**Hand-over note after the customer visit**

The customer is a specialist maker of warehouse vehicles who sells through racking dealers. They want a four-way pallet shuttle: a flat, battery-powered vehicle that drives under a pallet in dense racking, lifts it and carries it along lanes and aisle. They expect to build 300 a year. It is a middle-priced product. Cost matters, but a vehicle stuck in a lane hurts a dealer more.

**The rack is fixed**
- Aisle rails: 1,056 mm between middles, 1,020 mm between inner faces, with breaks of up to 60 mm at the lift.
- Lane rails: at the same level, 940 mm between middles. Guide walls stand 1,000 mm apart and 60 mm high.
- Pallets rest on ledges, undersides 180 mm above the lane rails. The vehicle needs 10 mm of clearance below them when empty, and must carry them 10 mm clear of the ledges.
- Pallets: 1,100 to 1,250 mm wide, 800 to 1,250 mm deep along the lane, on three 100 mm runners that lie across the lane. Up to 1,500 kg.

**The vehicle**
- At most 1,250 mm long in the lane, and 400 kg, the limit of the service hoist.
- 1.5 m/s empty and 0.6 m/s laden. Changes direction in 4 s and lifts in 3 s, both laden.
- Laden emergency stop within 0.5 m, as stop category 1 of EN 60204-1.
- 48 V, to suit the dealers' chargers, with 1,000 W of travel power. Five hours between charges, and nobody plugs it in.
- Dry halls, 0 to 40 °C. Pallets shed dirt and splinters. The rack is fenced.
- Dealers' fitters service it with hand tools. A dead vehicle must come out of a lane by towing.

The maker is a steel fabricator with a machine shop. It won't pay for press tools at this volume, and its deburring drum takes pieces up to 300 mm long only.

**Design reasoning**

## What the rack and the pallet demand

I take 320 kg for the vehicle. With the pallet that is 1,820 kg, or 17.9 kN: 4.5 kN on each of four aisle wheels, or 2.2 kN on each of eight lane wheels, if the rails are level. The pallet alone is 14.7 kN.

Height is the tightest limit. Drive, battery and lift must fit below 170 mm, yet the decks must rise past 190 mm.

## Which wheels rise, and what moves them

| Choice | Taken | Alternative | Why it loses |
|---|---|---|---|
| Direction change | Lane wheels on two side carriers, 35 mm stroke | Aisle wheels rise | The four wheels that bridge the rail breaks would have to move with them, and their drive chains run from a fixed shaft: 35 mm lower, the short ones would need 8 mm more between centres |
| Travel | One 1,000 W motor, reducer with two crossed outputs | One motor per direction | A second 4.6 kg motor and its drive, with one always idle |
| Lifting | One crank train for both strokes | A motor for each stroke | Another 280 mm long, 10.6 kg motor and gearbox, and more shafts |
| Lifting | As above | Hydraulics | Cylinders of 24 mm bore would do at 100 bar, but pump, tank and levelling valves need room, and fitters must bleed them |

The lane wheels stand outside the decks. Raised, they clear the rails by 16.5 mm. With the carriers down, the aisle flanges clear by 11 mm.

## One crank turn, two strokes

Four cranks each carry two track rollers. The outer one works in a yoke on the carrier, and the first 135 degrees push the carriers down. The middle of the yoke's slot is an arc about the crankshaft, so the carrier then rests while the inner roller raises the deck through 90 degrees. Its 30 mm throw ends at top dead centre. Both loaded positions therefore hold without motor torque.

- **Needed, pallet lift:** 14.7 kN × 30 mm = 441 N m; about 490 with friction.
- **Needed, direction change:** the lane wheels first drop 16.5 mm to the rail, then raise the vehicle by 18.5 mm, which takes 17.9 kN × 18.5 mm = 331 J. The peak torque with friction is estimated at 525 N m and must be tested.
- **Given:** 2.4 N m × 377 × 0.8 = 720 N m from a 750 W motor. Its gearbox sees 2.4 × 120 × 0.9 = 259 N m of its rated 260.
- **Speed:** 3,000 rpm / 377 is 48 degrees a second, so 2.8 s and 1.9 s.

A duplex chain turns the rear lift shaft. Half of 525 N m, halved again by the 2:1 crank gears, is 131 N m there: 4.6 kN in the chain. The rear sprocket sits on a locking bush rated 380 N m instead of a key, so chain length doesn't set the timing.

The carriers slide on four 20 mm rods. The lane wheels stand 56.5 mm outside the rollers that push them, so from that moment alone each bush bears 4.5 kN × 56.5 / 45 = 5.6 kN, or 19 MPa of its rated 70.

## Travel on either set of wheels

At an assumed 2% rolling resistance, the laden vehicle needs 357 N, which is 21 N m at the 120 mm lane wheels. Accelerating at 0.3 m/s² brings that to 54 N m. The 10.8:1 output gives 31 N m rated and 95 peak. The aisle output is 11.25:1 for its 125 mm wheels, so both sets run at 1.74 m/s. Laden speed is set to 0.75 m/s.

All eight lane wheels are driven, so a hollow in the rail leaves grip elsewhere. Telescopic cardan shafts follow the carriers. Four chains drive the aisle wheels; if one takes the whole 99 N m peak, it pulls 99 / 0.0285 = 3.5 kN.

Each aisle axle runs in two 6206 bearings, 46 mm apart. The outer one sits 20 mm behind the tread's middle and bears 4.5 × 66 / 46 = 6.5 kN of weight, against a static rating of about 11 kN. If uneven rails put all the weight on two wheels, it would see 13 kN, which is too much. The customer must say how level the rails lie; if a wheel can lift, this bearing must be larger.

**Rail breaks.** A gap wheel stands 103 mm outside each aisle wheel, so a 60 mm break never takes both. It runs 1 mm clear of the rail, which leaves the weight on the driven wheels. Flanges guide the vehicle in the aisle, four side rollers in the lane.

## Decks under three runners

The outer runners of the deepest pallet start 525 mm from the middle. Each deck is 1,072 mm long, so it reaches 11 mm under them. A 10 mm rib stiffens the 8 mm plate. Lowered, it rests on both partitions and both end plates, and that is how a pallet travels in the aisle. The rib thins towards its ends to pass 2.7 mm over the wheel flanges.

## Pieces, materials and what each process asks

| Pieces | Material | Process | What it asks |
|---|---|---|---|
| Frame plates | S235, 12 mm; floor 8 mm | Laser-cut, drilled, welded, powder-coated | Tabs and slots that locate the weld |
| Carriers | S355, 12 mm | Laser-cut, bored | Four wheel seats in one set-up |
| Decks, ribs | S355, 8 and 10 mm | Laser-cut, welded | Flat outlines |
| Covers, fascias, lamp panels | DC01, 2 mm | Laser-cut, bent | 2 mm inside radii; long edges broken by cutter, since the drum is too short |
| Wheel hubs, tyres | S235, TPU | Turned; moulded on | Round, straight treads |
| Axles, crankshafts | 42CrMo4 | Turned, seats ground | Steps that fall to one side |
| Gears | 16MnCr5 | Hobbed, broached, case-hardened | Hubs smaller than the root circle |
| Yokes | 42CrMo4 | Milled, track hardened | A slot cut right through |
| Guide and post blocks | S235 | Sawn from bright flat bar, bored | Plain blocks |

Motors, reducers, bearings, chains, cardan shafts, battery and controls are bought, mostly in standard sizes that a dealer can stock. No made piece needs a press tool.

## Power, cables and dirt

The battery holds 48 V × 30 Ah = 1,440 Wh. Two copper pads in a window of the floor take the charge. The covers have no vents, so the frame carries off the heat. Cables run under the covers, through grommets and over two shelves above the lift chain and aisle shaft. Each deck sensor's lead hangs in a free loop that takes up the 30 mm lift.

## Assembly, and a fitter's hand tools

1. Weld and coat the frame; fit the inner sensors and the aisle, gap and side wheels.
2. Lower in the lift shafts, push in the crank blocks from outside, and slide on the crank gears. Lower in the travel reducer before the lift chain is closed, since its lane output lies between the chain's strands. Rigging pins of 5 mm hold the timing until the lift chain is taut and the locking bush tight.
3. Fit the lift motor, the rest of the travel drive and the electrics, then decks, carriers, faces and covers.

Once the covers, both fascias and the left cover rail are off, the lift motor, its gearbox and pinion come out upwards as one, with the timing left alone. The travel motor has 39 mm behind it to draw its 35 mm shaft. An aisle wheel needs the fascia off first, since its 140 mm flange won't pass the 136 mm arch.

## Check against the brief

- **1,500 kg:** to be tested. The lift has 720 N m against an estimated 525. Stress in the raised rib beside its pad is estimated at 240 MPa, against a yield of 355; its fatigue life is still to be worked out.
- **Aisle rails:** met; 2 mm of play each side at the flanges.
- **Lane rails and guide walls:** met; 992 mm over the rollers, 4 mm each side.
- **60 mm breaks:** bridged, since the wheels stand 103 mm apart; the jolt on the gap wheels with a full load is to be tested.
- **Pallet sizes:** to be tested with the deepest pallet, since the grip strips reach only 10 mm under its outer runners and it must stand centred within that. If the placing error, not yet worked out, is larger, the decks must be longer.
- **Dirt and splinters:** to be tested; the covers are closed, but the decks move in gaps of a few millimetres.
- **Clearance under pallets:** 168 mm high, 12 mm clear, so met under a flat pallet. A loaded one may sag only 2 mm between its ledges; the customer must give its sag.
- **Clearance over ledges:** 18 mm, less about 2 mm of deck sag; the pallet's own sag is to be tested.
- **Length:** met; 1,124 mm over key switch and stop button.
- **Mass:** estimated at 320 kg; to be weighed. Four lugs take M12 eyebolts.
- **Speeds:** 1.74 and 0.75 m/s by calculation; to be tested laden.
- **Direction change and lift:** 2.8 and 1.9 s before ramps; to be tested laden.
- **Emergency stop:** 9.6 N m × 10.8 / 0.06 m = 1,730 N gives 0.95 m/s², so 0.3 m from laden speed; to be tested. The drives brake first; a relay removes their torque 2 s later, as category 1 asks.
- **48 V, 1,000 W, charging without a plug:** met by battery, travel motor and floor pads; whether the dealers' chargers suit LiFePO4 cells is to be asked.
- **Five hours:** allows 288 W on average if a new battery is run flat; the duty is to be worked out, then tested.
- **0 to 40 °C:** to be tested, above all the closed covers at 40 °C.
- **Hand tools:** to be tried by a fitter.
- **Towing:** not met when the lift stops in mid-stroke; otherwise to be tested, with the decks fully up or down. 24 V at a service port opens the travel brake, and a hook takes a slot in the floor.
- **Middle price:** not costed; due before release, for 300 a year.

Weak spots I accept:
- The cranks must be timed again whenever the lift chain is tensioned.
- One failed travel motor stops both directions.

Two I don't accept. If one crank jams and takes all 720 N m, its key sees about 660 MPa (43.6 kN on 22 × 3 mm) and will crush: the crank gear needs a stronger joint, such as a spline, which isn't in the model yet. And the lift has no hand crank, so one that stops in mid-stroke must be repaired where it stands, with a fitter in the lane beside a half-raised pallet. Before release it needs a hand drive that is turned from either end face and holds the load while the lift motor's brake is open, tried by lowering 1,500 kg from half height and towing the vehicle out. Still to be worked out are where it joins the train, which self-locking reduction it takes, and how it reaches both faces past the battery and the travel drive. The lift motor has no free shaft end, and at the front lift shaft the direction change asks 525 / 2 = 263 N m, too much for a plain crank. The model still lacks this hand drive.

design.py (build123d, millimetres) builds the pieces and their assembly, and ends with product, the parts list, where each made piece names the folder of its shop programs. Part 1 of 5:

FILE: design.py
"""Four-way pallet shuttle, 1500 kg.

The aisle wheels (travel along X) run in the welded frame, the lane wheels (travel along Y) in two side carriers.
One servo motor drives both sets. A second one turns four cranks, which first push the carriers down (direction
change) and then, while the carriers dwell, raise the two decks (pallet lift). 
It runs in a rack whose aisle and lane rails lie level, and that is fenced: the underside is open.
Heights count from the body's datum, 156 under the decks' plates; the lane wheels stand RIDE below it."""
from collections import defaultdict
from functools import cache
from itertools import accumulate
from math import acos, atan2, cos, degrees, hypot, pi, radians, sin, sqrt, tan

from build123d import *

WIDTH, DEPTH, HEIGHT = 977, 1100, 156
PAYLOAD_KG = 1500
CHANGE_STROKE, LIFT_STROKE = 35, 30
EDGE = 0.5  # lead-in chamfer of turned pieces
EDGE_BREAK = 0.3  # on the cut edges of plates and covers that a hand meets; it is cut but left undrawn
PILOT_PLAY, SLIP_PLAY = 0.1, 0.03  # off the spigot and off the shaft
SEAT_FIT, JOURNAL_FIT = 0.02, 0.01  # interference of a bearing in an N7 seat and on a k5 journal
END_PLAY = 0.04  # of a crankshaft in its taper roller bearings
AXLE_FLOAT = 0.2  # a wheel's axle and its bearings float that far between the shoulders of their H7 seats
CENTRES_SHORT = 0.6  # sprockets stand that much closer than their chain allows, so that it closes with slack
BUSH_FIT = 0.04  # a bush is sold that much larger than its H7 seat
DRAW_UP = 0.5  # an axle ends that far inside its stack, so that the end screw clamps it

# Standard parts
CLEAR = {3: 3.4, 4: 4.5, 5: 5.5, 6: 6.6, 8: 9, 10: 11, 12: 13.5}
CAP_HEAD = {3: (5.5, 2.5), 4: (7, 3), 5: (8.5, 4), 6: (10, 5), 8: (13, 6), 10: (16, 8), 12: (18, 10)}  # across, key
BUTTON_HEAD = {4: (7.6, 2.2, 2.5), 5: (9.5, 2.75, 3), 6: (10.5, 3.3, 4), 8: (14, 4.4, 5), 10: (17.5, 5.5, 6)}  # across, high, key
SUNK_HEAD = 11.2  # ISO 10642 M5
COUNTERBORE, SCREW_SUNK = 11, 7  # for ISO 4762 M6
B6003, B6205, B3205, B6206 = (17, 35, 10, 22.8), (25, 52, 15, 33.6), (25, 52, 20.6, 33.6), (30, 62, 16, 40)  # bore, outside, width, inner ring
B30206, TAPER_RACE = (30, 62, 17.25, 16, 14), (50, 14, 45)  # ISO 355: bore, outside, width, cone, cup; the cup's small end, its angle, the cone's rib
SHAFT_BUSH, SHAFT_BUSH_FLANGE = (25.06, 28, 11.5), (35, 1.5)  # ISO 3547, flanged: bore as fitted, seat, length
WIDE_WASHER, SMALL_WASHER, SLOT_WASHER = (6.4, 18, 1.6), (5.3, 15, 1), (8.4, 23, 4)  # ISO 7093 M6 and M5; DIN 6340 M8
PLAIN_WASHER, CONE_WASHER = (8.4, 16, 1.6), (6.4, 14, 1.5)  # ISO 7089 M8; DIN 6796 M6, pressed flat
SHAFT_D, KEY_W, KEY_H, KEY_SUNK, KEYWAY_DEEP = 25, 8, 7, 4, 3.3  # DIN 6885
KEY_SHORT, KEY_MID, KEY_LONG, GEARBOX_KEY, DRIVE_KEY = 20, 32, 36, 45, 80  # form A
END_WASHER = (10.5, 30, 2.5)  # ISO 7093 M10
PITCH, ROLLER_D, CHAIN_INSIDE, CHAIN_W, CHAIN_H = 12.7, 8.5, 7.75, 14.5, 11.8  # ISO 606 08B-1
SPROCKET_TEETH, SPROCKET_D, TOOTH_W, SPROCKET_L, SPROCKET_HUB = 14, 61.8, 7.2, 28, 41
SPROCKET_R = PITCH / 2 / sin(pi / SPROCKET_TEETH)
MAIN_CHAIN = (PITCH, ROLLER_D, CHAIN_INSIDE, CHAIN_W, CHAIN_H, SPROCKET_TEETH)
WHEEL_CHAIN = (9.525, 6.35, 5.72, 10.8, 8.2, 28)  # ISO 606 06B-1, and the teeth of its plate wheels; it is 13.5 over its pins, and its spring clip faces outward
PLATE_WHEEL_D, PLATE_WHEEL_W, PLATE_WHEEL_BORE = 89, 5.3, 70
PLATE_WHEEL_R = WHEEL_CHAIN[0] / 2 / sin(pi / WHEEL_CHAIN[5])
DUPLEX_ROWS, DUPLEX_L = 13.92, 35  # ISO 606 08B-2, and its sprocket's hub
LOCK_BUSH, LOCK_RING, LOCK_FLANGE, LOCK_SCREWS = (34, 25), (42, 6), (56, 10), (44, 6)  # keyless locking bush: across and long; its screws' circle and count
FOLLOWER_D, FOLLOWER_W, FOLLOWER_L, PIN_D = 32, 14, 15, 12  # track roller NATV12
PIN_SUNK, PIN_BORE, PIN_HEAD, PULLER_THREAD = 16, 11.97, (20, 3), 9  # its pin is pressed that deep into a reamed hole

# Frame
PLATE, FRAME_BOTTOM = 12, 18
FLOOR_Z, FLOOR_T = 23, 8
FLOOR_TOP = FLOOR_Z + FLOOR_T
SIDE_X, SIDE_TOP = 364, 148
END_Y = 472
END_FACE = END_Y + PLATE
PARTITION_Y = 207
BAY_Y = PARTITION_Y + PLATE / 2
TAB_L, TAB_PLAY = 10, 0.2
SIDE_TAB, PARTITION_TAB = (123, 26), (85, 50)  # height of the middle, width
COVER_Z, COVER_T, COVER_W, COVER_GAP = 140, 2, 568, 1
RAIL_X, RAIL_W, RAIL_T = 277, 22, 5
RAIL_SCREWS_Y = (-END_Y - PLATE / 2, -PARTITION_Y, PARTITION_Y, END_Y + PLATE / 2)
RAIL_L = 2 * END_FACE + 8
COVER_MID_Y = (PARTITION_Y + END_Y) / 2
COVER_SCREWS_Y, LID_SCREWS_Y = (-105, 105), (-175, 0, 175)
GROMMET_HOLE, GROMMET_BORE, GROMMET_RIM = 30, 24, 36
PARTITION_GROMMETS = [(-270, 108), (-140, 108), (262, 108)]
CONDUIT_AT, CONDUIT, CONDUIT_OUT, CONDUIT_PLAY = (-50, 78), (16, 20, 70), 4, 0.3  # bore, outside, long
PHOTOCELL_LEAD = (435, 126, 13)  # x, z, across
LIFTING_X, LIFTING_Y, LIFTING_W, EYEBOLT_ROOM = 393, 430, 40, 32  # for eyebolts DIN 580 M12
TOW_SLOT, TOW_Y = (60, 24), 452  # a hook rises through it behind an end plate
SIDE_COVER_LOW, SIDE_COVER_SCREWS_Y, WHEEL_ROOM, ARCH_NECK = 114, (-385, -75, 75, 385), 4, (13, 52)
PULL, PULLS_AT = (32, 76, 18), [(-236, 110), (120, -60)]  # the lid's flush pulls: wide, long, deep

# Fascia and lamp panel
SKIN_T, SKIN_R = 2, 2
FACE_Y = DEPTH / 2
FASCIA_LOW, FASCIA_MID, FASCIA_HIGH = 88, COVER_Z + SKIN_T, HEIGHT - 2  # a pallet on the lowered decks clears it by 4, the rated one by 3.5
STEP_X = (250, 285)  # foot and top of the slope in the upper edge
CREASE_X, SWEEP = 432, 15
CORNER_X, CORNER_TOP, CORNER_LOW = 474, 145, 108
ARCH_D = 136
FASCIA_SCREWS_X = (-220, -75, 75, 220)
FASCIA_LUG, FASCIA_LUG_SCREWS = (446, 120, 6), [(456, 130), (476, 130)]  # inner edge, lower edge, thick
PANEL_Y, PANEL_LOW, PANEL_TOP, PANEL_HALF, PANEL_ARCH_D = FACE_Y - SKIN_T, 31, 92, 256, 150
LAMP_X, LAMP_Z = 173, 60
LAMP_GRID, LAMP_SLOT = (32.5, 14, 4, 3), (29.5, 11)
LAMP_WINDOW, LAMP_BOARD = (134, 45, 3), (132, 44, 1.6)
LAMP_HOLES = [(-LAMP_GRID[0], -LAMP_GRID[1] / 2), (LAMP_GRID[0], -LAMP_GRID[1] / 2)]
LAMP_SPACER, LAMP_PLUG = 50, (0, -18)
EYE_Z, EYE_WINDOW = 55, (51, 36)
CONTROL_Z = 58
KEY_X, PORT_X, BUTTON_X = -89, -52, 54
KEY_THREAD, PORT_THREAD, BUTTON_THREAD, DEVICE_DEEP = 22, 16, 19, 36
PANEL_LUG_X, PANEL_LUG, PANEL_LUG_SCREWS = 222, (44, 26, 10), [(-12, 17), (12, 17)]
PHOTOCELL_X, PHOTOCELL_Z, PHOTOCELL_PITCH = 478, 70, 24

# Aisle wheels; lengths along an axle count inward from the wheel's face
AISLE_X, AISLE_Z, AISLE_FACE = 322, 71, FACE_Y - 2
AISLE_D, AISLE_W, AISLE_HUB_D, AISLE_FLANGE_D, AISLE_FLANGE_W = 125, 40, 106, 140, 6
AISLE_PCD, AISLE_SCREWS = 52, 6
WHEEL_TURN = {-1: 4 * 360 / SPROCKET_TEETH, 1: 0}  # how the left and right wheels stand
TYRE_T, TYRE_LIP, TYRE_EDGE = 7.5, 3, 1.5
WEB, PILOT_DEEP = 16, 4
AISLE_BOSS, AISLE_RECESS, AISLE_SHOULDER = 66, 80, 36
AISLE_NOSE, AISLE_HOUSING_L, AISLE_HOUSING_D = 32, 62, 74
AISLE_MOUNT_D, AISLE_MOUNT_T, AISLE_MOUNT_PCD = 98, 9, 86
SPACER_L = 7
AISLE_SEAT = AISLE_NOSE + AISLE_HOUSING_L + SPACER_L
END_THREAD = 22
LANE_JOURNAL, AISLE_JOURNAL = (size[0] + JOURNAL_FIT for size in (B6205, B6206))

# Gap wheels, which carry the vehicle over the breaks in the aisle rail
GAP_X, GAP_D, GAP_W, GAP_HUB_D, GAP_FACE = 425, 75, 30, 55, FACE_Y - 6
GAP_RELIEF = 1  # they run that far clear of the rail, so that the driven wheels keep the weight until their tyres have worn as much
GAP_Z = AISLE_Z - (AISLE_D - GAP_D) / 2 + GAP_RELIEF
GAP_SUNK, GAP_BOSS, GAP_PILOT, GAP_THREAD = 4, 32, 18, 16
GAP_JOURNAL = B6003[0] - JOURNAL_FIT  # g6: here the outer rings turn, and are the tight ones

# Side rollers, which guide it in the lane: one under each corner of the frame, standing 7.5 proud of the body
SIDE_ROLLER_D, SIDE_ROLLER_W, SIDE_ROLLER_X, SIDE_ROLLER_STUD = 40, 16, 476, 11
CORNER_NOTCH, ROLLER_LUG_W, ROLLER_LUG_NOSE = (453, 50), 28, 11

# Lane wheels and carriers
LANE_D, LANE_W, LANE_FACE, LANE_Z = 120, 34, 487, 50
RIDE = LANE_D / 2 - LANE_Z  # the parked aisle flanges clear the rails by 11, the raised lane wheels by 16.5
LANE_HUB_D, LANE_PCD, LANE_SCREWS = 101, 38, 4
LANE_INNER_Y, WHEEL_CENTRES = 9 * PITCH - CENTRES_SHORT / 2, 29 * WHEEL_CHAIN[0] - CENTRES_SHORT
LANE_OUTER_Y, WHEEL_PAIR_Y = LANE_INNER_Y + WHEEL_CENTRES, LANE_INNER_Y + WHEEL_CENTRES / 2
LANE_BOSS, LANE_RECESS, LANE_SHOULDER = 52, 65, 32
LANE_NECK_D, LANE_NECK_END = 74, 41  # the plate wheel sits against it
LANE_NOSE, LANE_HOUSING_L, LANE_HOUSING_D = 30, 53, 62
LANE_MOUNT_D, LANE_MOUNT_T, LANE_MOUNT_PCD = 88, 8, 76
LANE_SEAT = LANE_NOSE + LANE_HOUSING_L + SPACER_L
WHEEL_GUARD, WHEEL_GUARD_LOW, GUARD_SPACER = (144, 106, 5), 2, (8.4, 16, 20)  # wide, high, thick; bore, outside, long
WHEEL_GUARD_SCREWS, WHEEL_GUARD_SLOT = [(-45, 30), (45, 30)], (54, 97)
TROUGH_T, TROUGH_Z, TROUGH_W, TROUGH_LIP = 1.5, 1, 19.5, 11  # its underside clears the rails by 11
TROUGH_LIP_L, TROUGH_NOTCH = 176, 3.5  # its lip stands clear of the chain's pins and clip, and ends before the tyres; beside them the floor is that much narrower
TROUGH_L, TROUGH_TAB, TROUGH_SCREWS = 336, (60, 37), [(-20, 29), (20, 29)]
WHEEL_IDLER_D, WHEEL_POST, WHEEL_POST_HEAD = 24, (16, 16), (21, 2.5)
WHEEL_IDLER_Z = LANE_Z + PLATE_WHEEL_R - WHEEL_CHAIN[4] / 2 - WHEEL_IDLER_D / 2
CARRIER_X, CARRIER_LOW, CARRIER_TOP = 422, 20, 110
AXLE_WINDOW = 44
GUIDE_D = 20
ROD_D = GUIDE_D - 0.04  # e6
GUIDE_BUSH, WIPER = (20.08, 23, 15), (26, 4)  # ISO 3547, POM-lined: bore as fitted, seat, length; the wiper's seat and width
NIPPLE, GREASE_HOLE = (7, 5.5, 9), 16  # DIN 71412 A M6: across its flats, thread, high; the way to it
ROD_GROOVE, DOG_POINT = (17, 4.2), (4, 3)  # across, long; ISO 4028 M6
GUARD_X, GUARD_Z, GUARD_L, GUARD_LIP, GUARD_TAB = 379, 8, 356, 22, (126, 36)
GUARD_SCREWS = [(-24, 29), (24, 29)]
GUIDE_BLOCK, GUIDE_SCREWS = (55, 68, 40), (40, 44)  # across, high, deep
GUIDE_RELIEF, GUIDE_THREAD = 12, 18  # the thread starts that deep, so that the screws stretch over 17 and keep their preload
DOWEL, DOWELS, DOWEL_DEEP = (8, 24), [(-19, 0), (19, 0)], 14  # ISO 2338 m6; one jig reams the rod lugs at the blocks' spacing
DOWEL_SEAT, DOWEL_SLIP = DOWEL[0] - SEAT_FIT, DOWEL[0] + SEAT_FIT  # tight in the block, a push fit in the carrier
GUIDE_X, GUIDE_Z = CARRIER_X - GUIDE_BLOCK[2] / 2, 65.5
LUG_W, LUG_NOSE = 48, 17

# Travel drive
LANE_RATIO = 10.8
AISLE_RATIO = LANE_RATIO * AISLE_D / LANE_D
AISLE_SHAFT_X, AISLE_SHAFT_Z, AISLE_SHAFT_Y = 134, 98, END_FACE + 23.5
LANE_OUT_Z, LANE_OUT_X = 70, (62, 176)  # the output's two shoulders
TRAVEL_MOTOR_X, TRAVEL_MOTOR_Z, TRAVEL_MOTOR_Y, TRAVEL_MOTOR_L = 192, 84, 28, 190  # 39 behind it, to draw its 35 long shaft
MOTOR_SQUARE, MOTOR_PILOT, MOTOR_PCD, MOTOR_SHAFT, MOTOR_FLANGE = 80, 70, 90, (19, 35), 10
MOTOR_KEY, MOTOR_PLUG, MOTOR_PLUGS = (6, 25, 12), (26, 17, 20), (50, 14)  # key: wide, long, top from the axis; plugs from the back
REDUCER_HALF, REDUCER_STEP_Y, REDUCER_KEY_Y = 40, 92, 165
REDUCER_SCREWS = [(AISLE_SHAFT_X + x, z) for x in (-28, 28) for z in (50, 108)]
REDUCER_FEET = [(112, 58), (218, 58)]
CARDAN_D, CARDAN_BORE, CARDAN_SEAT, CARDAN_HALF, CARDAN_PIN = 36, 18, 20, 37, 6  # DIN 808
CARDAN_END = LANE_FACE - LANE_SEAT - SPROCKET_L
FLANGE_UNIT_PITCH, FLANGE_UNIT_SCREW, SPROCKET_PASS = 99, 20, 64
CHAIN_ROWS = SPROCKET_L - TOOTH_W
TENSIONER_D, TENSIONER_POST, TENSIONER_HEAD, TENON = 30, 20, (26, 4), (11.8, 8)
# An idler first lifts its strand from inside the loop. When that travel is used up it is laid on top of the strand and set down
# the same slot, which takes up more than a pitch; then the chain is shortened by a cranked link.
TENSIONER_SHORT, TENSIONER_LONG, TENSIONER_TRAVEL = 38, 62, 22
TENSIONER_OFF = SPROCKET_R - CHAIN_H / 2 - TENSIONER_D / 2  # its middle, above the chain's line of centres
LANE_TENSIONER, AISLE_TENSIONER_X = (-40, LANE_Z + TENSIONER_OFF), 255

# Lift drive
MODULE, BACKLASH, GEAR_W, DRIVE_GEAR_W = 2.5, 0.15, 22, 38
CRANK_TEETH, PINION_TEETH, DRIVE_TEETH, DRIVE_PINION_TEETH, GEARBOX_RATIO = 38, 19, 33, 21, 120
CRANK_CASE = 0.2 * MODULE  # crank gears and pinions are carburised that deep; the four pairs share the lift, and each bears a stall alone
CRANK_CENTRES, DRIVE_CENTRES = MODULE * (CRANK_TEETH + PINION_TEETH) / 2, MODULE * (DRIVE_TEETH + DRIVE_PINION_TEETH) / 2
LIFT_SHAFT_Y, LIFT_SHAFT_Z, CRANK_Z, GEARBOX_Z = 28 * PITCH - CENTRES_SHORT / 2, 70, 88, 85
CRANK_Y = LIFT_SHAFT_Y - sqrt(CRANK_CENTRES**2 - (CRANK_Z - LIFT_SHAFT_Z) ** 2)
GEARBOX_Y = LIFT_SHAFT_Y - sqrt(DRIVE_CENTRES**2 - (GEARBOX_Z - LIFT_SHAFT_Z) ** 2)
CRANK_TILT = degrees(atan2(CRANK_Z - LIFT_SHAFT_Z, LIFT_SHAFT_Y - CRANK_Y))
CHANGE_TURN, LIFT_TURN = 135, 90  # of the cranks, for each stroke
CARRIER_THROW, DECK_THROW = CHANGE_STROKE / 2, LIFT_STROKE
CARRIER_PIN = 90 + CHANGE_TURN  # the carrier's follower as drawn, from +Y about +X; the deck's is at 0
BLOCK_FLANGE, BLOCK_DEEP, BLOCK_BOSSES = 11, 38, (74, 62)
BLOCK_PLATE, BLOCK_CORNER = (-41, 104, 92), 12  # from, to, wide
BLOCK_SCREWS = [(u, s * v) for u, v in ((-30, 35), (88, 37)) for s in (-1, 1)]
BLOCK_INNER_X = SIDE_X + PLATE - BLOCK_DEEP
CRANK_DISC_D, CRANK_DISC_T, CRANK_SHOULDER, CRANK_SHOULDER_D, CRANK_SPACER = 60, 18, 1, 42, 2
CRANK_GEAR_X = BLOCK_INNER_X - CRANK_SPACER - GEAR_W
CRANK_SEAL, CRANK_WASHER, CRANK_THREAD = (30, 59.5, 0.3), (13, 37, 3), 22  # Nilos ring; ISO 7093 M12
CRANK_SHIM, PIN_SPACER = (30, 42, CRANK_SPACER - CRANK_SEAL[2]), (PIN_D + PILOT_PLAY, 20, 5)  # DIN 988
# Timing: while the gears are meshed and the chain is closed, 5 mm rigging pins lock each crank gear to its block and each lift shaft to the floor.
# The rear sprocket sits on a locking bush, which is tightened last, with the pins in and the chain taut: so the chain's length doesn't set the timing.
# It is set again whenever the chain is tensioned. The carriers can pitch 1.3 on their rods, which is 3.3 of stretch in the strand.
TIMING_HOLE, TIMING_R, TIMING_ANGLE, TIMING_DEEP, TIMING_X = 5.1, 37.5, 40, 8, -200
PINION_HUB_D, PINION_HUB_L, GEAR_BOSS_D = 40, 14, 32
PINION_NOSE_D = 31  # the keyway breaks clean through it
LIFT_SHAFT_X = BLOCK_INNER_X + B6205[2] - 1
BRACKET_END, BRACKET_TOP, BRACKET_NOTCH = 392, 136, (26, 22)
BRACKET_SCREWS_Z, BRACKET_SCREWS_Y = (48, 100), (270, 372)
BRACKET_X = {-1: -2, 1: 18}  # front and rear
DRIVE_GEAR_X, DRIVE_GEAR_BOSS, DRIVE_GEAR_HUB, LIFT_SPROCKET_X = 12, 4, 44, 66
DRIVE_GEAR_L, DRIVE_PINION_BOSS = LIFT_SPROCKET_X - DRIVE_GEAR_X, 10
DRIVE_PINION_L = DRIVE_PINION_BOSS + DRIVE_GEAR_W
SHAFT_BRACKET_X, SHAFT_BRACKET_TOP, SHAFT_BRACKET_SCREW = 103, 95, 78  # the second bush, on the drive gear's other side
GEAR_WINDOW, GEAR_PAN = (42, 48), (46, 64, 2)  # the drive gear dips into the floor
GEAR_WINDOW_AT = (DRIVE_GEAR_X + DRIVE_GEAR_BOSS + DRIVE_GEAR_W / 2, -LIFT_SHAFT_Y)
LIFT_CHAIN_X = LIFT_SPROCKET_X + (TOOTH_W + DUPLEX_ROWS) / 2
LIFT_TENSIONER, LIFT_HOLD_DOWN = (305, LIFT_SHAFT_Z + TENSIONER_OFF), (266, LIFT_SHAFT_Z + TENSIONER_OFF + CHAIN_H + TENSIONER_D)
GEARBOX_D, GEARBOX_L, GEARBOX_PILOT, GEARBOX_HOLES, LIFT_MOTOR_L = 100, 110, 70, (84, 84), 170
GEARBOX_FLANGE, GEARBOX_PILOT_L = 14, 3.5
UNMESH, KEYHOLE = 6, 44  # motor, gearbox and pinion go back off the pilot, that far out of mesh, and up through the bracket's slot
YOKE_W, YOKE_LOW, YOKE_TOP, YOKE_T, YOKE_PLAY = 100, -46, 22, 15, 0.3
YOKE_DWELL, YOKE_BLEND = LIFT_TURN / 2 + 1, 20
YOKE_SCREWS = [(y, z) for y in (-41, 41) for z in (-36, 13)]

# Decks
DECK_X, DECK_L, DECK_T, DECK_GAP = (286, 362.5), 1072, HEIGHT - SIDE_TOP, 3  # long enough for the outer runners of a pallet 1250 deep
GRIP_T, GRIP_X, GRIP_W, GRIP_L = 2, 308, 40, DECK_L - 2  # 90 Shore A; over the rib, so that the posts only guide
GRIP_TOP = HEIGHT + GRIP_T
RIB_X = CRANK_GEAR_X - PIN_SPACER[2] - FOLLOWER_L / 2
RIB_T, RIB_LOW, RIB_L = 10, 118, DECK_L - 4
RIB_SLOT, RIB_REST = (16, 123), 24  # its slot in an end plate: wide, floor; the length of the flat that rests there
RIB_TIP = (AISLE_FACE - AISLE_W - AISLE_FLANGE_W - 2, 142)  # from there on it passes over an aisle wheel, at that height
PAD, PAD_PITCH = (104, 15, 6), 86
PAD_Z = CRANK_Z + FOLLOWER_D / 2
POST_BLOCK, BUSH_D, BUSH_L = (55, 66, 40), 26, 20  # across, high, deep; its bushes' seat and length
POST_X, POST_Y, POST_FOOT, POST_HEAD, POST_PCD = SIDE_X - POST_BLOCK[2] / 2, 165, 26, (38, 8), 29
SLEEVE_Z = 105
SPRING_WIRE, SPRING_D, SPRING_COILS, SPRING_FREE = 1.6, 26, 5, 63  # shot-peened; 16 N with the deck down, 43 N with it up
SPRING_L = SLEEVE_Z - POST_BLOCK[1] / 2 - POST_FOOT
PALLET_EYE = (338, -62)

# Electrics
BATTERY, BATTERY_AT = (320, 245, 100), (-102, -55)
BATTERY_FEET = [(x, y) for x in (-130, 100) for y in (-130, 130)]
POWER_PLUG, POWER_PLUG_AT, CHARGE_PLUG = (48, 22, 20), (-162, 119), (36, 16, 20)
SERVO, SERVO_AT, SERVO_FEET = (40, 110, 76), [(266, 22), (266, -124)], [(0, -62), (0, 62)]
SERVO_PLUG, SERVO_PLUG_X, SERVO_PLUG_PITCH = (24, 26, 22), -6, 32
FUSE_AT, FUSE_FEET, FUSE_HIGH = (-200, 166), [(-42, 0), (42, 0)], 44
CONTACTOR_AT, CONTACTOR_FEET, CONTACTOR_HEAD, CONTACTOR_NECK = (-70, 166), [(-34, 0), (34, 0)], (48, 40, 22), 66
CHARGE_AT, CHARGE_BASE, CHARGE_WINDOW = (222, -278), (130, 110, 8), (96, 96)
CHARGE_FEET = [(x, y) for x in (-57, 57) for y in (-40, 40)]
CHARGE_PAD, CHARGE_PAD_X, CHARGE_PAD_PITCH, CHARGE_SLEEVE_D = (30, 84, 10), 26, 50, 14
PRECHARGE, PRECHARGE_AT, PRECHARGE_FEET = (48, 36, 40), (15, 166), [(-31, 0), (31, 0)]
RESISTOR, RESISTOR_AT, RESISTOR_FEET = (130, 60, 30), (205, 290), [(-73, 0), (73, 0)]
SHELF, SHELF_X, SHELF_Z, SHELF_SCREWS = (166, 25, 22), 97, 116, [(-45, 14), (45, 14)]  # long, wide, high
TIE_SLOT, TIES = (8, 3), (44, 1, 4, 1)
TRAY, TRAY_AT, TRAY_LIP = (288, 112, 2), (-138, 278), 14
TRAY_FEET = [(x, y) for x in (-69, 138) for y in (-40, 40)]
CLINCH_HOLE, STANDOFF_HOLE = 5.4, 4.2  # for M4 nuts and M3 standoffs
DIN_RAIL, DIN_RAIL_X, DIN_RAIL_PITCH = (216, 35, 7.5), 36, 200  # EN 60715 top hat
DIN_UNITS = {"Converter": (-43, 38, 72), "Radio": (-8, 28, 66), "Safety relay": (19, 22, 76), "PLC": (82, 100, 70)}  # x on the tray, wide, high
DIN_UNIT_DEEP, DIN_STEP = 90, 16
HUB_BOARD, HUB_BOARD_X, HUB_HOLES, HUB_SPACER = (64, 94, 1.6), -108, (56, 86), 10
HUB_PLUGS = {"front box": (-14, -32), "Converter": (12, -32), "Radio": (20, -10), "drives": (20, 0), "Safety relay": (20, 10), "PLC": (12, 32), "rear box": (-14, 32)}
DIN_RAIL_SCREWS = [(DIN_RAIL_X + s * DIN_RAIL_PITCH / 2, 0) for s in (-1, 1)]
HUB_POSTS = [(HUB_BOARD_X + i * HUB_HOLES[0] / 2, j * HUB_HOLES[1] / 2) for i in (-1, 1) for j in (-1, 1)]
JUNCTION, JUNCTION_AT, JUNCTION_PITCH = (130, 30, 20), (-170, 108), 118
RANGEFINDER, EYE_BRACKET, EYE_OUT = (32, 22, 44), (36, 56, 30, 3), 40  # bracket: wide, shelf, leg, thick
EYE_SCREWS, EYE_SCREW_UP = (-10, 10), 21
# A side rangefinder looks through the raised carrier: over the chain guard's tab, and at the end of the chain's loop that the idler leaves open.
SIDE_EYE_Y, SIDE_EYE_Z, SIDE_EYE_D = -LANE_TENSIONER[0], 78, 26
PROX_Y, PROX_L, DECK_PROX_Z = 227, 40, 55
PROX_Z = (GUIDE_Z - GUIDE_BLOCK[1] / 2 + CHANGE_STROKE - 4, GUIDE_Z + GUIDE_BLOCK[1] / 2 + 4)  # a guide block uncovers one at each end of the stroke
PROX_GAP = 2
PROX_OUT = GUIDE_X - GUIDE_BLOCK[2] / 2 - PROX_GAP - SIDE_X
DECK_PROX_Y = POST_Y + END_WASHER[1] / 2 + PROX_GAP
DOWN_PROX_Y, DOWN_PROX_Z = CRANK_Y - PAD[0] / 2 - PROX_GAP, PAD_Z + 4  # it sees the end of a wear pad while that deck is down
READER_AT, READER_D = (-285, 166), 18
LOAD_EYE, LOAD_EYE_OUT, LOAD_EYE_UP, LOAD_EYE_SCREWS = (20, 34, 12), 27, 25, [(-4, -10), (-4, 10)]  # deep, high, wide; it looks that many degrees up
LOAD_BRACKET, LOAD_BRACKET_Z, LOAD_BRACKET_SCREWS = (16, 21, 36, 32), 118, (-9, 9)  # foot each side of the middle, leg, high
LOAD_EYE_X, LOAD_SLOT, LOAD_SLOT_Y = LOAD_BRACKET[1] + LOAD_EYE[2] / 2, (10, 24), 18
ANTENNA_AT, ANTENNA_STUD = (-60, -40), 13

X, Y, Z = Vector(1, 0, 0), Vector(0, 1, 0), Vector(0, 0, 1)
BOTH = (-1, 1)
ON_Z = (Align.CENTER, Align.CENTER, Align.MIN)
UNDER_Z = (Align.CENTER, Align.CENTER, Align.MAX)


# ---------------------------------------------------------------- patterns and sketches
def polar(r, angle, about=(0, 0)):
    return about[0] + r * cos(radians(angle)), about[1] + r * sin(radians(angle))


def bolt_circle(pcd, count=4, start=45, about=(0, 0)):
    return [polar(pcd / 2, start + k * 360 / count, about) for k in range(count)]


def grid(pitches, about=(0, 0)):
    return [(about[0] + i * pitches[0] / 2, about[1] + j * pitches[1] / 2) for i in BOTH for j in BOTH]


def shifted(points, by):
    return [(x + by[0], y + by[1]) for x, y in points]


def mirrored(points):
    """A half outline and its mirror image across x = 0, as one run of corners."""
    return [*points, *((-x, y) for x, y in reversed(points))]


def frame(origin, z, x=None):
    return Plane(origin=origin, x_dir=x, z_dir=z).location


def holes(d, points):
    """Discs for round holes, to be subtracted from the sketch that is being drawn."""
    with BuildSketch(mode=Mode.PRIVATE) as sketch:
        with Locations(*points):
            Circle(d / 2)
    return sketch.sketch


def stepped(start, outside, inside=(), edge=EDGE):
    """Half section of a turned piece from z = start: (diameter, z of its end) outside and inside, outer corners chamfered."""
    def run(steps):
        ends = [start, *(z for _, z in steps)]
        return [Vector(d / 2, z) for (d, end), begin in zip(steps, ends) for z in (begin, end)]
    corners = run(outside) + run(inside or [(0, outside[-1][1])])[::-1]
    points = []
    for a, b, c in zip(corners[-1:] + corners, corners, corners[1:] + corners[:1]):
        size = min(edge, (b - a).length / 2.5, (c - b).length / 2.5)
        if size >= 0.25 and b.X and (b - a).cross(c - b).Z > 0:
            points += [b + (a - b).normalized() * size, b + (c - b).normalized() * size]
        else:
            points.append(b)
    return section_of(points)


def section_of(points):
    """A half section (r, z), ready to be revolved about Z."""
    with BuildSketch(mode=Mode.PRIVATE) as sketch:
        Polygon(*points, align=None)
    return Plane.XZ * sketch.sketch_local


def folded(points, t, r):
    """Section of a bent sheet: its middle line through the points, thickness t, inside radius r."""
    with BuildSketch(mode=Mode.PRIVATE) as sketch:
        with BuildLine():
            FilletPolyline(*points, radius=r + t / 2)
        trace(line_width=t)
    return sketch.sketch_local


def involute(teeth):
    """Spur gear, 20 degrees, with a tooth on +x."""
    pitch_r = MODULE * teeth / 2
    base, tip, root = pitch_r * cos(radians(20)), pitch_r + MODULE, pitch_r - 1.25 * MODULE

    def half(r):
        roll = acos(min(base / r, 1))
        return degrees((pi * MODULE / 2 - BACKLASH) / 2 / pitch_r + tan(radians(20)) - radians(20) - tan(roll) + roll)
    start = root + 0.45 * MODULE
    flank = [(r, half(r)) for r in (start + (tip - start) * k / 4 for k in range(5))]
    foot = min(half(start) + degrees(0.42 * MODULE / root), 180 / teeth - 0.1)
    blend = (root + 0.12 * MODULE, half(start) + degrees(0.15 * MODULE / root))
    with BuildSketch(mode=Mode.PRIVATE) as sketch:
        with BuildLine():
            for at in (k * 360 / teeth for k in range(teeth)):
                for s in BOTH:
                    ThreePointArc(polar(root, at + s * foot), polar(blend[0], at + s * blend[1]), polar(start, at + s * flank[0][1]))
                    Spline(*(polar(r, at + s * a) for r, a in flank))
                ThreePointArc(polar(tip, at - flank[-1][1]), polar(tip, at), polar(tip, at + flank[-1][1]))
                Line(polar(root, at + foot), polar(root, at + 360 / teeth - foot))
        make_face()
    return sketch.sketch_local


def keyway(d=SHAFT_D):
    """Only the keyway of a hub's bore, toward +x."""
    with BuildSketch(mode=Mode.PRIVATE) as sketch:
        Rectangle(d / 2 + KEYWAY_DEEP, KEY_W, align=(Align.MIN, Align.CENTER))
    return sketch.sketch_local


def key_seat(z, length, d=SHAFT_D):
    """Outline of a key's seat on the +x side of a shaft, on its floor; extrude it outward."""
    with BuildSketch(mode=Mode.PRIVATE) as sketch:
        SlotOverall(length, KEY_W, rotation=90)
    return Plane.YZ.offset(d / 2 - KEY_SUNK) * Pos(0, z) * sketch.sketch_local


def block_outline(less=0):
    """The crank block's boss, which is also its window in the side plate."""
    big, small = ((d - less) / 2 for d in BLOCK_BOSSES)
    lean = degrees(acos((big - small) / CRANK_CENTRES))
    far = (CRANK_CENTRES, 0)
    with BuildSketch(mode=Mode.PRIVATE) as sketch:
        with BuildLine():
            ThreePointArc(polar(big, lean), (-big, 0), polar(big, -lean))
            ThreePointArc(polar(small, lean, far), (CRANK_CENTRES + small, 0), polar(small, -lean, far))
            for s in BOTH:
                Line(polar(big, s * lean), polar(small, s * lean, far))
        make_face()
    return sketch.sketch_local


def crank_line(end):
    """Angle in (y, z) from a crankshaft to its pinion."""
    return -CRANK_TILT if end > 0 else 180 + CRANK_TILT


def block_place(end):
    """Where a crank block lies on the side plate, in the plate's (y, z)."""
    return Pos(end * CRANK_Y, CRANK_Z) * Rot(0, 0, crank_line(end))


def meshing(line, angle, teeth, mate):
    """Where a tooth of the mate stands, if a tooth of the gear stands at angle and the mate lies along line."""
    return line + 180 - (180 - (line - angle) * teeth) / mate


SHAFT_ANGLE = {end: meshing(crank_line(end), CARRIER_PIN, CRANK_TEETH, PINION_TEETH) for end in BOTH}  # each lift shaft in mesh with its cranks


def aisle_chain_line(side):
    """Length and angle, in (x, z), from the aisle shaft to the wheels of one side."""
    dx, dz = side * AISLE_X - AISLE_SHAFT_X, AISLE_Z - AISLE_SHAFT_Z
    return hypot(dx, dz), degrees(atan2(dz, dx))


def aisle_tensioner(side):
    """Middle of the tensioner under the upper strand of that side's chain, in (x, z)."""
    slope = (AISLE_Z - AISLE_SHAFT_Z) / (side * AISLE_X - AISLE_SHAFT_X)
    return side * AISLE_TENSIONER_X, AISLE_SHAFT_Z + slope * (side * AISLE_TENSIONER_X - AISLE_SHAFT_X) + TENSIONER_OFF * hypot(1, slope)


def tensioner_slot(middle, travel=TENSIONER_TRAVEL):
    """The slot in which a tensioner's post slides up from there; one that stays put lies level."""
    with BuildSketch(mode=Mode.PRIVATE) as sketch:
        with Locations((middle[0], middle[1] + travel / 2)):
            SlotCenterToCenter(travel + TENSIONER_POST - 3, TENON[0] + TAB_PLAY, rotation=90 if travel else 0)
    return sketch.sketch_local


def bracket_screws():
    """The lift brackets' screws in a partition, (x, z)."""
    return [*((x + PLATE / 2, z) for x in BRACKET_X.values() for z in BRACKET_SCREWS_Z), (SHAFT_BRACKET_X + PLATE / 2, SHAFT_BRACKET_SCREW)]


def eye_screws(z):
    return [(x, z + RANGEFINDER[1] / 2 + EYE_SCREW_UP) for x in EYE_SCREWS]


def lamp_spacers():
    return [p for s in BOTH for p in shifted(LAMP_HOLES, (s * LAMP_X, LAMP_Z))]


# ---------------------------------------------------------------- frame; plates lie flat, their y being the height
@cache
def make_side_plate():
    with BuildPart() as part:
        with BuildSketch():
            with Locations((0, (FRAME_BOTTOM + SIDE_TOP) / 2)):
                Rectangle(2 * END_Y, SIDE_TOP - FRAME_BOTTOM)
            with Locations((0, SIDE_TAB[0])):
                Rectangle(2 * (END_Y + TAB_L), SIDE_TAB[1])
            for end in BOTH:
                with Locations((end * PARTITION_Y, PARTITION_TAB[0])):
                    Rectangle(PLATE + TAB_PLAY, PARTITION_TAB[1] + TAB_PLAY, mode=Mode.SUBTRACT)
                with Locations((end * PARTITION_Y, FRAME_BOTTOM), (end * PARTITION_Y, SIDE_TOP)):
                    Rectangle(LUG_W + TAB_PLAY, 2 * PLATE, mode=Mode.SUBTRACT)
                with Locations((end * LIFTING_Y, SIDE_TOP)):
                    Rectangle(LIFTING_W + TAB_PLAY, 2 * PLATE, mode=Mode.SUBTRACT)
                with Locations((end * LANE_INNER_Y, LANE_Z + CHANGE_STROKE / 2)):
                    SlotCenterToCenter(CHANGE_STROKE, AXLE_WINDOW, rotation=90, mode=Mode.SUBTRACT)
                add(block_place(end) * block_outline(), mode=Mode.SUBTRACT)
                add(block_place(end) * holes(8, BLOCK_SCREWS), mode=Mode.SUBTRACT)
                add(holes(CLEAR[6], grid(GUIDE_SCREWS, (end * POST_Y, SLEEVE_Z))), mode=Mode.SUBTRACT)
            add(holes(8, [(-PROX_Y, z) for z in PROX_Z]), mode=Mode.SUBTRACT)
            add(holes(SIDE_EYE_D, [(SIDE_EYE_Y, SIDE_EYE_Z)]), mode=Mode.SUBTRACT)
            add(holes(5, shifted(eye_screws(SIDE_EYE_Z), (SIDE_EYE_Y, 0))), mode=Mode.SUBTRACT)
        extrude(amount=PLATE)
        with Locations(*(frame((y, SIDE_TOP, PLATE / 2), Y) for y in SIDE_COVER_SCREWS_Y)):
            Hole(5 / 2, 12)
    return part.part


@cache
def make_end_plate():
    """Its top is notched for the decks and the cover rails, its lower corners for the side rollers. The lowered decks' ribs rest in its two slots."""
    half, top = WIDTH / 2 - SKIN_T - 0.5, FASCIA_HIGH - SKIN_T - 0.5
    deck, rail = (DECK_X[1] + DECK_GAP, SIDE_TOP - DECK_GAP), (RAIL_X - RAIL_W / 2 - 0.5, COVER_Z - RAIL_T)
    inner, outer = (RIB_X + s * RIB_SLOT[0] / 2 for s in BOTH)
    with BuildPart() as part:
        with BuildSketch():
            Polygon(*mirrored([(CORNER_NOTCH[0], FRAME_BOTTOM), CORNER_NOTCH, (half, CORNER_NOTCH[1]), (half, CORNER_TOP - 4), (CORNER_X - 3, top), (deck[0], top), deck,
                               (outer, deck[1]), (outer, RIB_SLOT[1]), (inner, RIB_SLOT[1]), (inner, rail[1]), rail, (rail[0], COVER_Z)]), align=None)
            for side in BOTH:
                with Locations((side * (SIDE_X + PLATE / 2), SIDE_TAB[0])):
                    Rectangle(PLATE + TAB_PLAY, SIDE_TAB[1] + TAB_PLAY, mode=Mode.SUBTRACT)
                add(holes(AISLE_HOUSING_D, [(side * AISLE_X, AISLE_Z)]), mode=Mode.SUBTRACT)
                add(holes(6, bolt_circle(AISLE_MOUNT_PCD, about=(side * AISLE_X, AISLE_Z))), mode=Mode.SUBTRACT)
                add(tensioner_slot(aisle_tensioner(side)), mode=Mode.SUBTRACT)
                add(holes(GAP_PILOT, [(side * GAP_X, GAP_Z)]), mode=Mode.SUBTRACT)
                add(holes(CLEAR[5], [(side * PHOTOCELL_X, PHOTOCELL_Z + s * PHOTOCELL_PITCH / 2) for s in BOTH]), mode=Mode.SUBTRACT)
                add(holes(CLEAR[6], [(side * x, z) for x, z in FASCIA_LUG_SCREWS]), mode=Mode.SUBTRACT)
                add(holes(PHOTOCELL_LEAD[2], [(side * PHOTOCELL_LEAD[0], PHOTOCELL_LEAD[1])]), mode=Mode.SUBTRACT)
                add(holes(10, [(AISLE_SHAFT_X + side * FLANGE_UNIT_PITCH / 2, AISLE_SHAFT_Z)]), mode=Mode.SUBTRACT)
                add(holes(4, [(JUNCTION_AT[0] + side * JUNCTION_PITCH / 2, JUNCTION_AT[1])]), mode=Mode.SUBTRACT)
            add(holes(SPROCKET_PASS, [(AISLE_SHAFT_X, AISLE_SHAFT_Z)]), mode=Mode.SUBTRACT)
            add(holes(CONDUIT[1] + CONDUIT_PLAY, [CONDUIT_AT]), mode=Mode.SUBTRACT)
            add(holes(5, [*eye_screws(EYE_Z), *((x, LOAD_BRACKET_Z) for x in LOAD_BRACKET_SCREWS)]), mode=Mode.SUBTRACT)
            add(holes(4, lamp_spacers()), mode=Mode.SUBTRACT)
        extrude(amount=PLATE)
        with Locations(*(frame((x, COVER_Z, PLATE / 2), Y) for x in FASCIA_SCREWS_X), *(frame((s * RAIL_X, COVER_Z - RAIL_T, PLATE / 2), Y) for s in BOTH)):
            Hole(5 / 2, 12)
    return part.part


@cache
def make_partition():
    """The lowered decks' ribs rest in its two notches."""
    with BuildPart() as part:
        with BuildSketch():
            notch, rail = RIB_X + RIB_T / 2 + 4, RAIL_X - RAIL_W / 2 - 0.5
            Polygon(*mirrored([(SIDE_X - 6, FLOOR_TOP), (SIDE_X, FLOOR_TOP + 6), (SIDE_X, COVER_Z - RAIL_T), (notch, COVER_Z - RAIL_T), (notch, RIB_LOW), (2 * RIB_X - notch, RIB_LOW),
                               (2 * RIB_X - notch, COVER_Z - RAIL_T), (rail, COVER_Z - RAIL_T), (rail, COVER_Z)]), align=None)
            with Locations((0, PARTITION_TAB[0])):
                Rectangle(2 * (SIDE_X + TAB_L), PARTITION_TAB[1])
            with Locations((LIFT_CHAIN_X, LIFT_SHAFT_Z + SPROCKET_R)):
                RectangleRounded(CHAIN_W + DUPLEX_ROWS + 10, CHAIN_H + 10, 5, mode=Mode.SUBTRACT)
            with Locations((LIFT_CHAIN_X, FLOOR_TOP)):
                RectangleRounded(CHAIN_W + DUPLEX_ROWS + 10, 2 * (CHAIN_H + 10), 5, mode=Mode.SUBTRACT)
            add(holes(SHAFT_D + 11, [(AISLE_SHAFT_X, AISLE_SHAFT_Z)]), mode=Mode.SUBTRACT)
            add(holes(GROMMET_HOLE, PARTITION_GROMMETS), mode=Mode.SUBTRACT)
            add(holes(CLEAR[8], [*REDUCER_SCREWS, *bracket_screws()]), mode=Mode.SUBTRACT)
            add(holes(8, [(POST_X, DECK_PROX_Z), *((side * RIB_X, DOWN_PROX_Z) for side in BOTH)]), mode=Mode.SUBTRACT)
            add(holes(5, shifted(SHELF_SCREWS, (SHELF_X, SHELF_Z))), mode=Mode.SUBTRACT)
        extrude(amount=PLATE)
        with Locations(*(frame((s * RAIL_X, COVER_Z - RAIL_T, PLATE / 2), Y) for s in BOTH)):
            Hole(5 / 2, 8)
    return part.part


@cache
def make_floor():
    with BuildPart() as part:
        with BuildSketch():
            Rectangle(2 * SIDE_X, 2 * END_Y)
            with Locations(*grid((2 * SIDE_X, 2 * POST_Y))):
                RectangleRounded(2 * POST_BLOCK[2], END_WASHER[1] + 8, 10, mode=Mode.SUBTRACT)
            with Locations(*((side * SIDE_X, LANE_INNER_Y) for side in BOTH)):
                RectangleRounded(3 * CARDAN_HALF, CARDAN_D + 8, 10, mode=Mode.SUBTRACT)
            with Locations(CHARGE_AT):
                RectangleRounded(*CHARGE_WINDOW, 6, mode=Mode.SUBTRACT)
            with Locations(GEAR_WINDOW_AT):
                RectangleRounded(*GEAR_WINDOW, 4, mode=Mode.SUBTRACT)
            with Locations(*((0, end * TOW_Y) for end in BOTH)):
                SlotOverall(*TOW_SLOT, mode=Mode.SUBTRACT)
            add(holes(CLEAR[8], [*REDUCER_FEET, *((x + PLATE / 2, end * y) for end, x in (*BRACKET_X.items(), (-1, SHAFT_BRACKET_X)) for y in BRACKET_SCREWS_Y)]), mode=Mode.SUBTRACT)
            add(holes(TIMING_HOLE, [(TIMING_X, end * LIFT_SHAFT_Y) for end in BOTH]), mode=Mode.SUBTRACT)
            add(holes(READER_D, [READER_AT]), mode=Mode.SUBTRACT)
            add(holes(CLEAR[10], shifted(DIN_RAIL_SCREWS, TRAY_AT)), mode=Mode.SUBTRACT)  # room for the tray's clinch nuts
            add(holes(6, shifted(BATTERY_FEET, BATTERY_AT)), mode=Mode.SUBTRACT)
            for feet, at in ((SERVO_FEET, SERVO_AT[0]), (SERVO_FEET, SERVO_AT[1]), (FUSE_FEET, FUSE_AT), (CONTACTOR_FEET, CONTACTOR_AT),
                             (PRECHARGE_FEET, PRECHARGE_AT), (RESISTOR_FEET, RESISTOR_AT), (CHARGE_FEET, CHARGE_AT), (TRAY_FEET, TRAY_AT)):
                add(holes(5, shifted(feet, at)), mode=Mode.SUBTRACT)
        extrude(amount=FLOOR_T)
    return part.part


@cache
def make_gear_pan():
    """Shuts the floor's window under the drive gear, and catches its grease."""
    with BuildPart() as part:
        with BuildSketch():
            RectangleRounded(*GEAR_PAN[:2], 6)
        extrude(amount=GEAR_PAN[2])
    return part.part

def lug(reach, nose, wide, bore, corner):
    """Outline of a welded lug about its hole; the root lies that far toward -x."""
    with BuildSketch(mode=Mode.PRIVATE) as sketch:
        with Locations((nose, 0)):
            Rectangle(reach + nose, wide, align=(Align.MAX, Align.CENTER))
        chamfer(vertices().group_by(Axis.X)[-1], corner)
        Circle(bore / 2, mode=Mode.SUBTRACT)
    return sketch.sketch_local


@cache
def make_rod_lug():
    """Holds one end of a guide rod."""
    with BuildPart() as part:
        extrude(lug(GUIDE_X - SIDE_X, LUG_NOSE, LUG_W, GUIDE_D, 10), amount=PLATE, dir=Z)
        with Locations(frame((0, LUG_W / 2, PLATE / 2), Y)):
            Hole(6 / 2, LUG_W / 2)
    return part.part


@cache
def make_lifting_lug():
    """Tapped M12 for an eyebolt."""
    with BuildPart() as part:
        extrude(lug(LIFTING_X - SIDE_X, LUG_NOSE, LIFTING_W, 12, 8), amount=PLATE, dir=Z)
    return part.part


@cache
def make_roller_lug():
    """Tapped M10 for a side roller, which hangs under it."""
    with BuildPart() as part:
        extrude(lug(SIDE_ROLLER_X - CORNER_NOTCH[0], ROLLER_LUG_NOSE, ROLLER_LUG_W, 10, 6), amount=PLATE, dir=Z)
    return part.part


@cache
def make_panel_lug():
    with BuildPart() as part:
        with BuildSketch():
            Rectangle(*PANEL_LUG[:2], align=(Align.CENTER, Align.MIN))
            fillet(vertices().group_by(Axis.Y)[-1], 5)
            add(holes(5, PANEL_LUG_SCREWS), mode=Mode.SUBTRACT)
        extrude(amount=PANEL_LUG[2])
    return part.part


@cache
def make_cover_rail():
    with BuildPart() as part:
        with BuildSketch():
            Rectangle(RAIL_W, RAIL_L)
            add(holes(5, [(0, y) for y in (*LID_SCREWS_Y, *(s * COVER_MID_Y + y for s in BOTH for y in COVER_SCREWS_Y))]), mode=Mode.SUBTRACT)
        extrude(amount=RAIL_T)
        with Locations(*((0, y, RAIL_T) for y in RAIL_SCREWS_Y)):
            CounterSinkHole(CLEAR[5] / 2, SUNK_HEAD / 2, counter_sink_angle=90)
    return part.part


def cover_outline(length, screws_y):
    with BuildSketch(mode=Mode.PRIVATE) as sketch:
        RectangleRounded(COVER_W + 2, length - COVER_GAP, 3)
        add(holes(CLEAR[5], [(s * RAIL_X, y) for s in BOTH for y in screws_y]), mode=Mode.SUBTRACT)
    return sketch.sketch_local


@cache
def make_front_cover():
    """No cover has vents, since the pallets shed dirt: motors and drives give their heat to the frame."""
    with BuildPart() as part:
        extrude(cover_outline(END_Y - PARTITION_Y, COVER_SCREWS_Y), amount=COVER_T, dir=Z)
    return part.part


@cache
def make_rear_cover():
    """It carries the antenna."""
    with BuildPart() as part:
        with BuildSketch():
            add(cover_outline(END_Y - PARTITION_Y, COVER_SCREWS_Y))
            add(holes(12.5, [ANTENNA_AT]), mode=Mode.SUBTRACT)
        extrude(amount=COVER_T)
    return part.part


@cache
def make_battery_lid():
    """Two flush pulls snap into it, one each side of the battery."""
    with BuildPart() as part:
        with BuildSketch():
            add(cover_outline(2 * PARTITION_Y, LID_SCREWS_Y))
            with Locations(*PULLS_AT):
                RectangleRounded(PULL[0] + TAB_PLAY, PULL[1] + TAB_PLAY, 3, mode=Mode.SUBTRACT)
        extrude(amount=COVER_T)
    return part.part


LANE_WHEELS_Y = (-LANE_OUTER_Y, -LANE_INNER_Y, LANE_INNER_Y, LANE_OUTER_Y)
SIDE_COVER_LINE = [(SIDE_X + 0.5, SIDE_TOP + SKIN_T / 2), ((WIDTH - SKIN_T) / 2, SIDE_TOP + SKIN_T / 2), ((WIDTH - SKIN_T) / 2, SIDE_COVER_LOW)]


@cache
def make_side_cover():
    """Fixed to a side plate, over the carrier; the raised lane wheels stand in the arches of its skirt."""
    with BuildPart() as part:
        extrude(Plane.XZ * folded(SIDE_COVER_LINE, SKIN_T, SKIN_R), amount=END_Y - COVER_GAP, both=True)
        with BuildSketch(Plane.YZ.offset(WIDTH / 2)):
            add(holes(LANE_D + 2 * WHEEL_ROOM, [(y, LANE_Z + CHANGE_STROKE) for y in LANE_WHEELS_Y]))
        extrude(amount=-2 * SKIN_T, mode=Mode.SUBTRACT)
        with BuildSketch(Plane.XY.offset(SIDE_COVER_LOW)):
            with Locations(*((WIDTH / 2, y) for y in LANE_WHEELS_Y)):
                Rectangle(*ARCH_NECK)
            add(holes(CLEAR[5], [(SIDE_X + PLATE / 2, y) for y in SIDE_COVER_SCREWS_Y]))
            add(holes(EYEBOLT_ROOM, [(LIFTING_X, end * LIFTING_Y) for end in BOTH]))
        extrude(amount=HEIGHT, mode=Mode.SUBTRACT)
    return part.part


# ---------------------------------------------------------------- the two end faces; the origin is on the floor, under the middle of the face
def fascia_plan(inset):
    """Corners of the fascia seen from above, that far inside its outer face."""
    half, slope = WIDTH / 2 - inset, tan(radians(SWEEP))
    crease = CREASE_X - inset * tan(radians(SWEEP / 2))
    return mirrored([(crease, inset), (half, inset + (half - crease) * slope), (half, FACE_Y - END_Y)][::-1])


@cache
def make_fascia():
    level = WIDTH / 2 - SKIN_T - SKIN_R
    with BuildPart() as part:
        extrude(folded(fascia_plan(SKIN_T / 2), SKIN_T, SKIN_R), amount=HEIGHT, dir=Z)
        with BuildSketch(Plane.XZ):
            Polygon(*mirrored([(CREASE_X + 1, FASCIA_LOW), (level, CORNER_LOW), (WIDTH, CORNER_LOW), (WIDTH, CORNER_TOP), (level, CORNER_TOP),
                               (CORNER_X, FASCIA_HIGH), (STEP_X[1], FASCIA_HIGH), (STEP_X[0], FASCIA_MID)]), align=None)
            add(holes(ARCH_D, [(s * AISLE_X, AISLE_Z) for s in BOTH]), mode=Mode.SUBTRACT)
        extrude(amount=-FACE_Y, mode=Mode.INTERSECT)
    return part.part


FASCIA_TOP_LINE = mirrored([(WIDTH / 2 - SKIN_T - 2.1, CORNER_TOP - 1.1), (CORNER_X - 0.3, FASCIA_HIGH - SKIN_T / 2), (STEP_X[1] + 0.2, FASCIA_HIGH - SKIN_T / 2), (STEP_X[0] + 0.2, FASCIA_MID - SKIN_T / 2)])
PANEL_LINE = [(SKIN_T / 2, PANEL_TOP), (SKIN_T / 2, PANEL_LOW + SKIN_T / 2), (PANEL_Y - END_FACE - 2, PANEL_LOW + SKIN_T / 2)]


@cache
def make_fascia_top():
    """Welded in behind the fascia's upper edge; it lies on the end plate. The decks' ends lie in its notches, and the load sensor looks through its slot."""
    slope = degrees(atan2(FASCIA_HIGH - FASCIA_MID, STEP_X[1] - STEP_X[0]))
    edge = polar(-DECK_GAP, slope, FASCIA_TOP_LINE[2])  # a notch starts on the slope, square to the sheet
    notch = [*(polar(s * 3 * SKIN_T, slope + 90, edge) for s in BOTH), (DECK_X[1] + DECK_GAP, HEIGHT), (DECK_X[1] + DECK_GAP, FASCIA_MID)]
    with BuildPart() as part:
        extrude(Plane.XZ * folded(FASCIA_TOP_LINE, SKIN_T, SKIN_R), amount=FACE_Y - END_Y, dir=Y)
        with BuildSketch():
            Polygon(*fascia_plan(SKIN_T), align=None)
            add(holes(CLEAR[5], [(x, FACE_Y - END_Y - PLATE / 2) for x in FASCIA_SCREWS_X]), mode=Mode.SUBTRACT)
            with Locations((LOAD_EYE_X, LOAD_SLOT_Y)):
                RectangleRounded(*LOAD_SLOT, 3, mode=Mode.SUBTRACT)
        extrude(amount=HEIGHT + 1, dir=Z, mode=Mode.INTERSECT)
        with BuildSketch(Plane.XZ.offset(-FACE_Y)):
            Polygon(*notch[::-1], align=None)
            mirror(about=Plane.YZ)
        extrude(amount=DECK_L / 2 + DECK_GAP, dir=-Y, mode=Mode.SUBTRACT)
    return part.part


@cache
def make_fascia_lug():
    """Welded into a corner of the fascia, to its top and its side; two screws from behind draw it against the end plate."""
    (inner, low, thick), outer, top = FASCIA_LUG, WIDTH / 2 - SKIN_T, FASCIA_HIGH - SKIN_T
    with BuildPart() as part:
        with BuildSketch():
            Polygon((inner, low), (outer, low), (outer, CORNER_TOP - 6), (CORNER_X - 3, top), (inner, top), align=None)
            add(holes(5, FASCIA_LUG_SCREWS), mode=Mode.SUBTRACT)
        extrude(amount=thick)
    return part.part


@cache
def make_lamp_panel():
    with BuildPart() as part:
        extrude(Plane.YZ * folded(PANEL_LINE, SKIN_T, SKIN_R), amount=PANEL_HALF, both=True)
        with BuildSketch(Plane.XZ):
            add(holes(PANEL_ARCH_D, [(s * AISLE_X, AISLE_Z) for s in BOTH]))
            with Locations((-LAMP_X, LAMP_Z), (LAMP_X, LAMP_Z)), GridLocations(*LAMP_GRID):
                RectangleRounded(*LAMP_SLOT, 2)
            with Locations((0, EYE_Z)):
                RectangleRounded(*EYE_WINDOW, 2)
            for x, thread in ((KEY_X, KEY_THREAD), (PORT_X, PORT_THREAD), (BUTTON_X, BUTTON_THREAD)):  # IEC 60947-5-1 panel holes
                add(holes(thread + 0.3, [(x, CONTROL_Z)]))
        extrude(amount=-SKIN_T, mode=Mode.SUBTRACT)
        with BuildSketch(Plane.XY.offset(PANEL_LOW)):
            add(holes(CLEAR[5], [(s * PANEL_LUG_X + x, PANEL_Y - END_FACE - y) for s in BOTH for x, y in PANEL_LUG_SCREWS]))
        extrude(amount=SKIN_T, mode=Mode.SUBTRACT)
    return part.part


@cache
def make_lamp_window():
    with BuildPart() as part:
        with BuildSketch():
            RectangleRounded(*LAMP_WINDOW[:2], 3)
        extrude(amount=LAMP_WINDOW[2])
    return part.part


@cache
def make_lamp_board():
    with BuildPart() as part:
        with BuildSketch():
            Rectangle(*LAMP_BOARD[:2])
            add(holes(4.3, LAMP_HOLES), mode=Mode.SUBTRACT)
        extrude(amount=LAMP_BOARD[2])
    return part.part


# ---------------------------------------------------------------- wheels, axles and housings; z runs inward from the wheel's face
def tyre_section(d, width, hub_d, flanged=False):
    """A straight tread; a lip reaches down over the hub's rim at the face."""
    r, seat = d / 2, d / 2 - TYRE_T
    back = [(r, width)] if flanged else [(r, width - TYRE_EDGE), (r - TYRE_EDGE, width)]
    return section_of([(hub_d / 2, 0), (r - TYRE_EDGE, 0), (r, TYRE_EDGE), *back, (seat, width), (seat, TYRE_LIP), (hub_d / 2, TYRE_LIP)])


def hub_section(d, width, hub_d, inside, flange=()):
    """The rim that a tyre is moulded on, round a bore given as (r, z) from the back to the face."""
    seat = d / 2 - TYRE_T
    return section_of([(hub_d / 2, 0), (hub_d / 2, TYRE_LIP), (seat, TYRE_LIP), (seat, width), *flange, *inside])


def recess(back, recess_d, boss_d):
    """A hub's hollow back, with the pilot for the axle's boss."""
    return [(recess_d / 2 + EDGE, back), (recess_d / 2, back - EDGE), (recess_d / 2, WEB + PILOT_DEEP), (boss_d / 2 + EDGE, WEB + PILOT_DEEP),
            (boss_d / 2, WEB + PILOT_DEEP - EDGE), (boss_d / 2, WEB), (0, WEB), (0, 0)]


@cache
def make_aisle_hub():
    r, back = AISLE_FLANGE_D / 2, AISLE_W + AISLE_FLANGE_W
    flange = [(r - 2, AISLE_W), (r, AISLE_W + 2), (r, back - 1), (r - 1, back)]
    with BuildPart() as part:
        revolve(hub_section(AISLE_D, AISLE_W, AISLE_HUB_D, recess(back, AISLE_RECESS, AISLE_BOSS), flange), Axis.Z)
        with Locations(*(frame(p, -Z) for p in bolt_circle(AISLE_PCD, AISLE_SCREWS, 0))):
            CounterBoreHole(CLEAR[6] / 2, COUNTERBORE / 2, SCREW_SUNK, WEB)
    return part.part


@cache
def make_aisle_tyre():
    with BuildPart() as part:
        revolve(tyre_section(AISLE_D, AISLE_W, AISLE_HUB_D, flanged=True), Axis.Z)
    return part.part
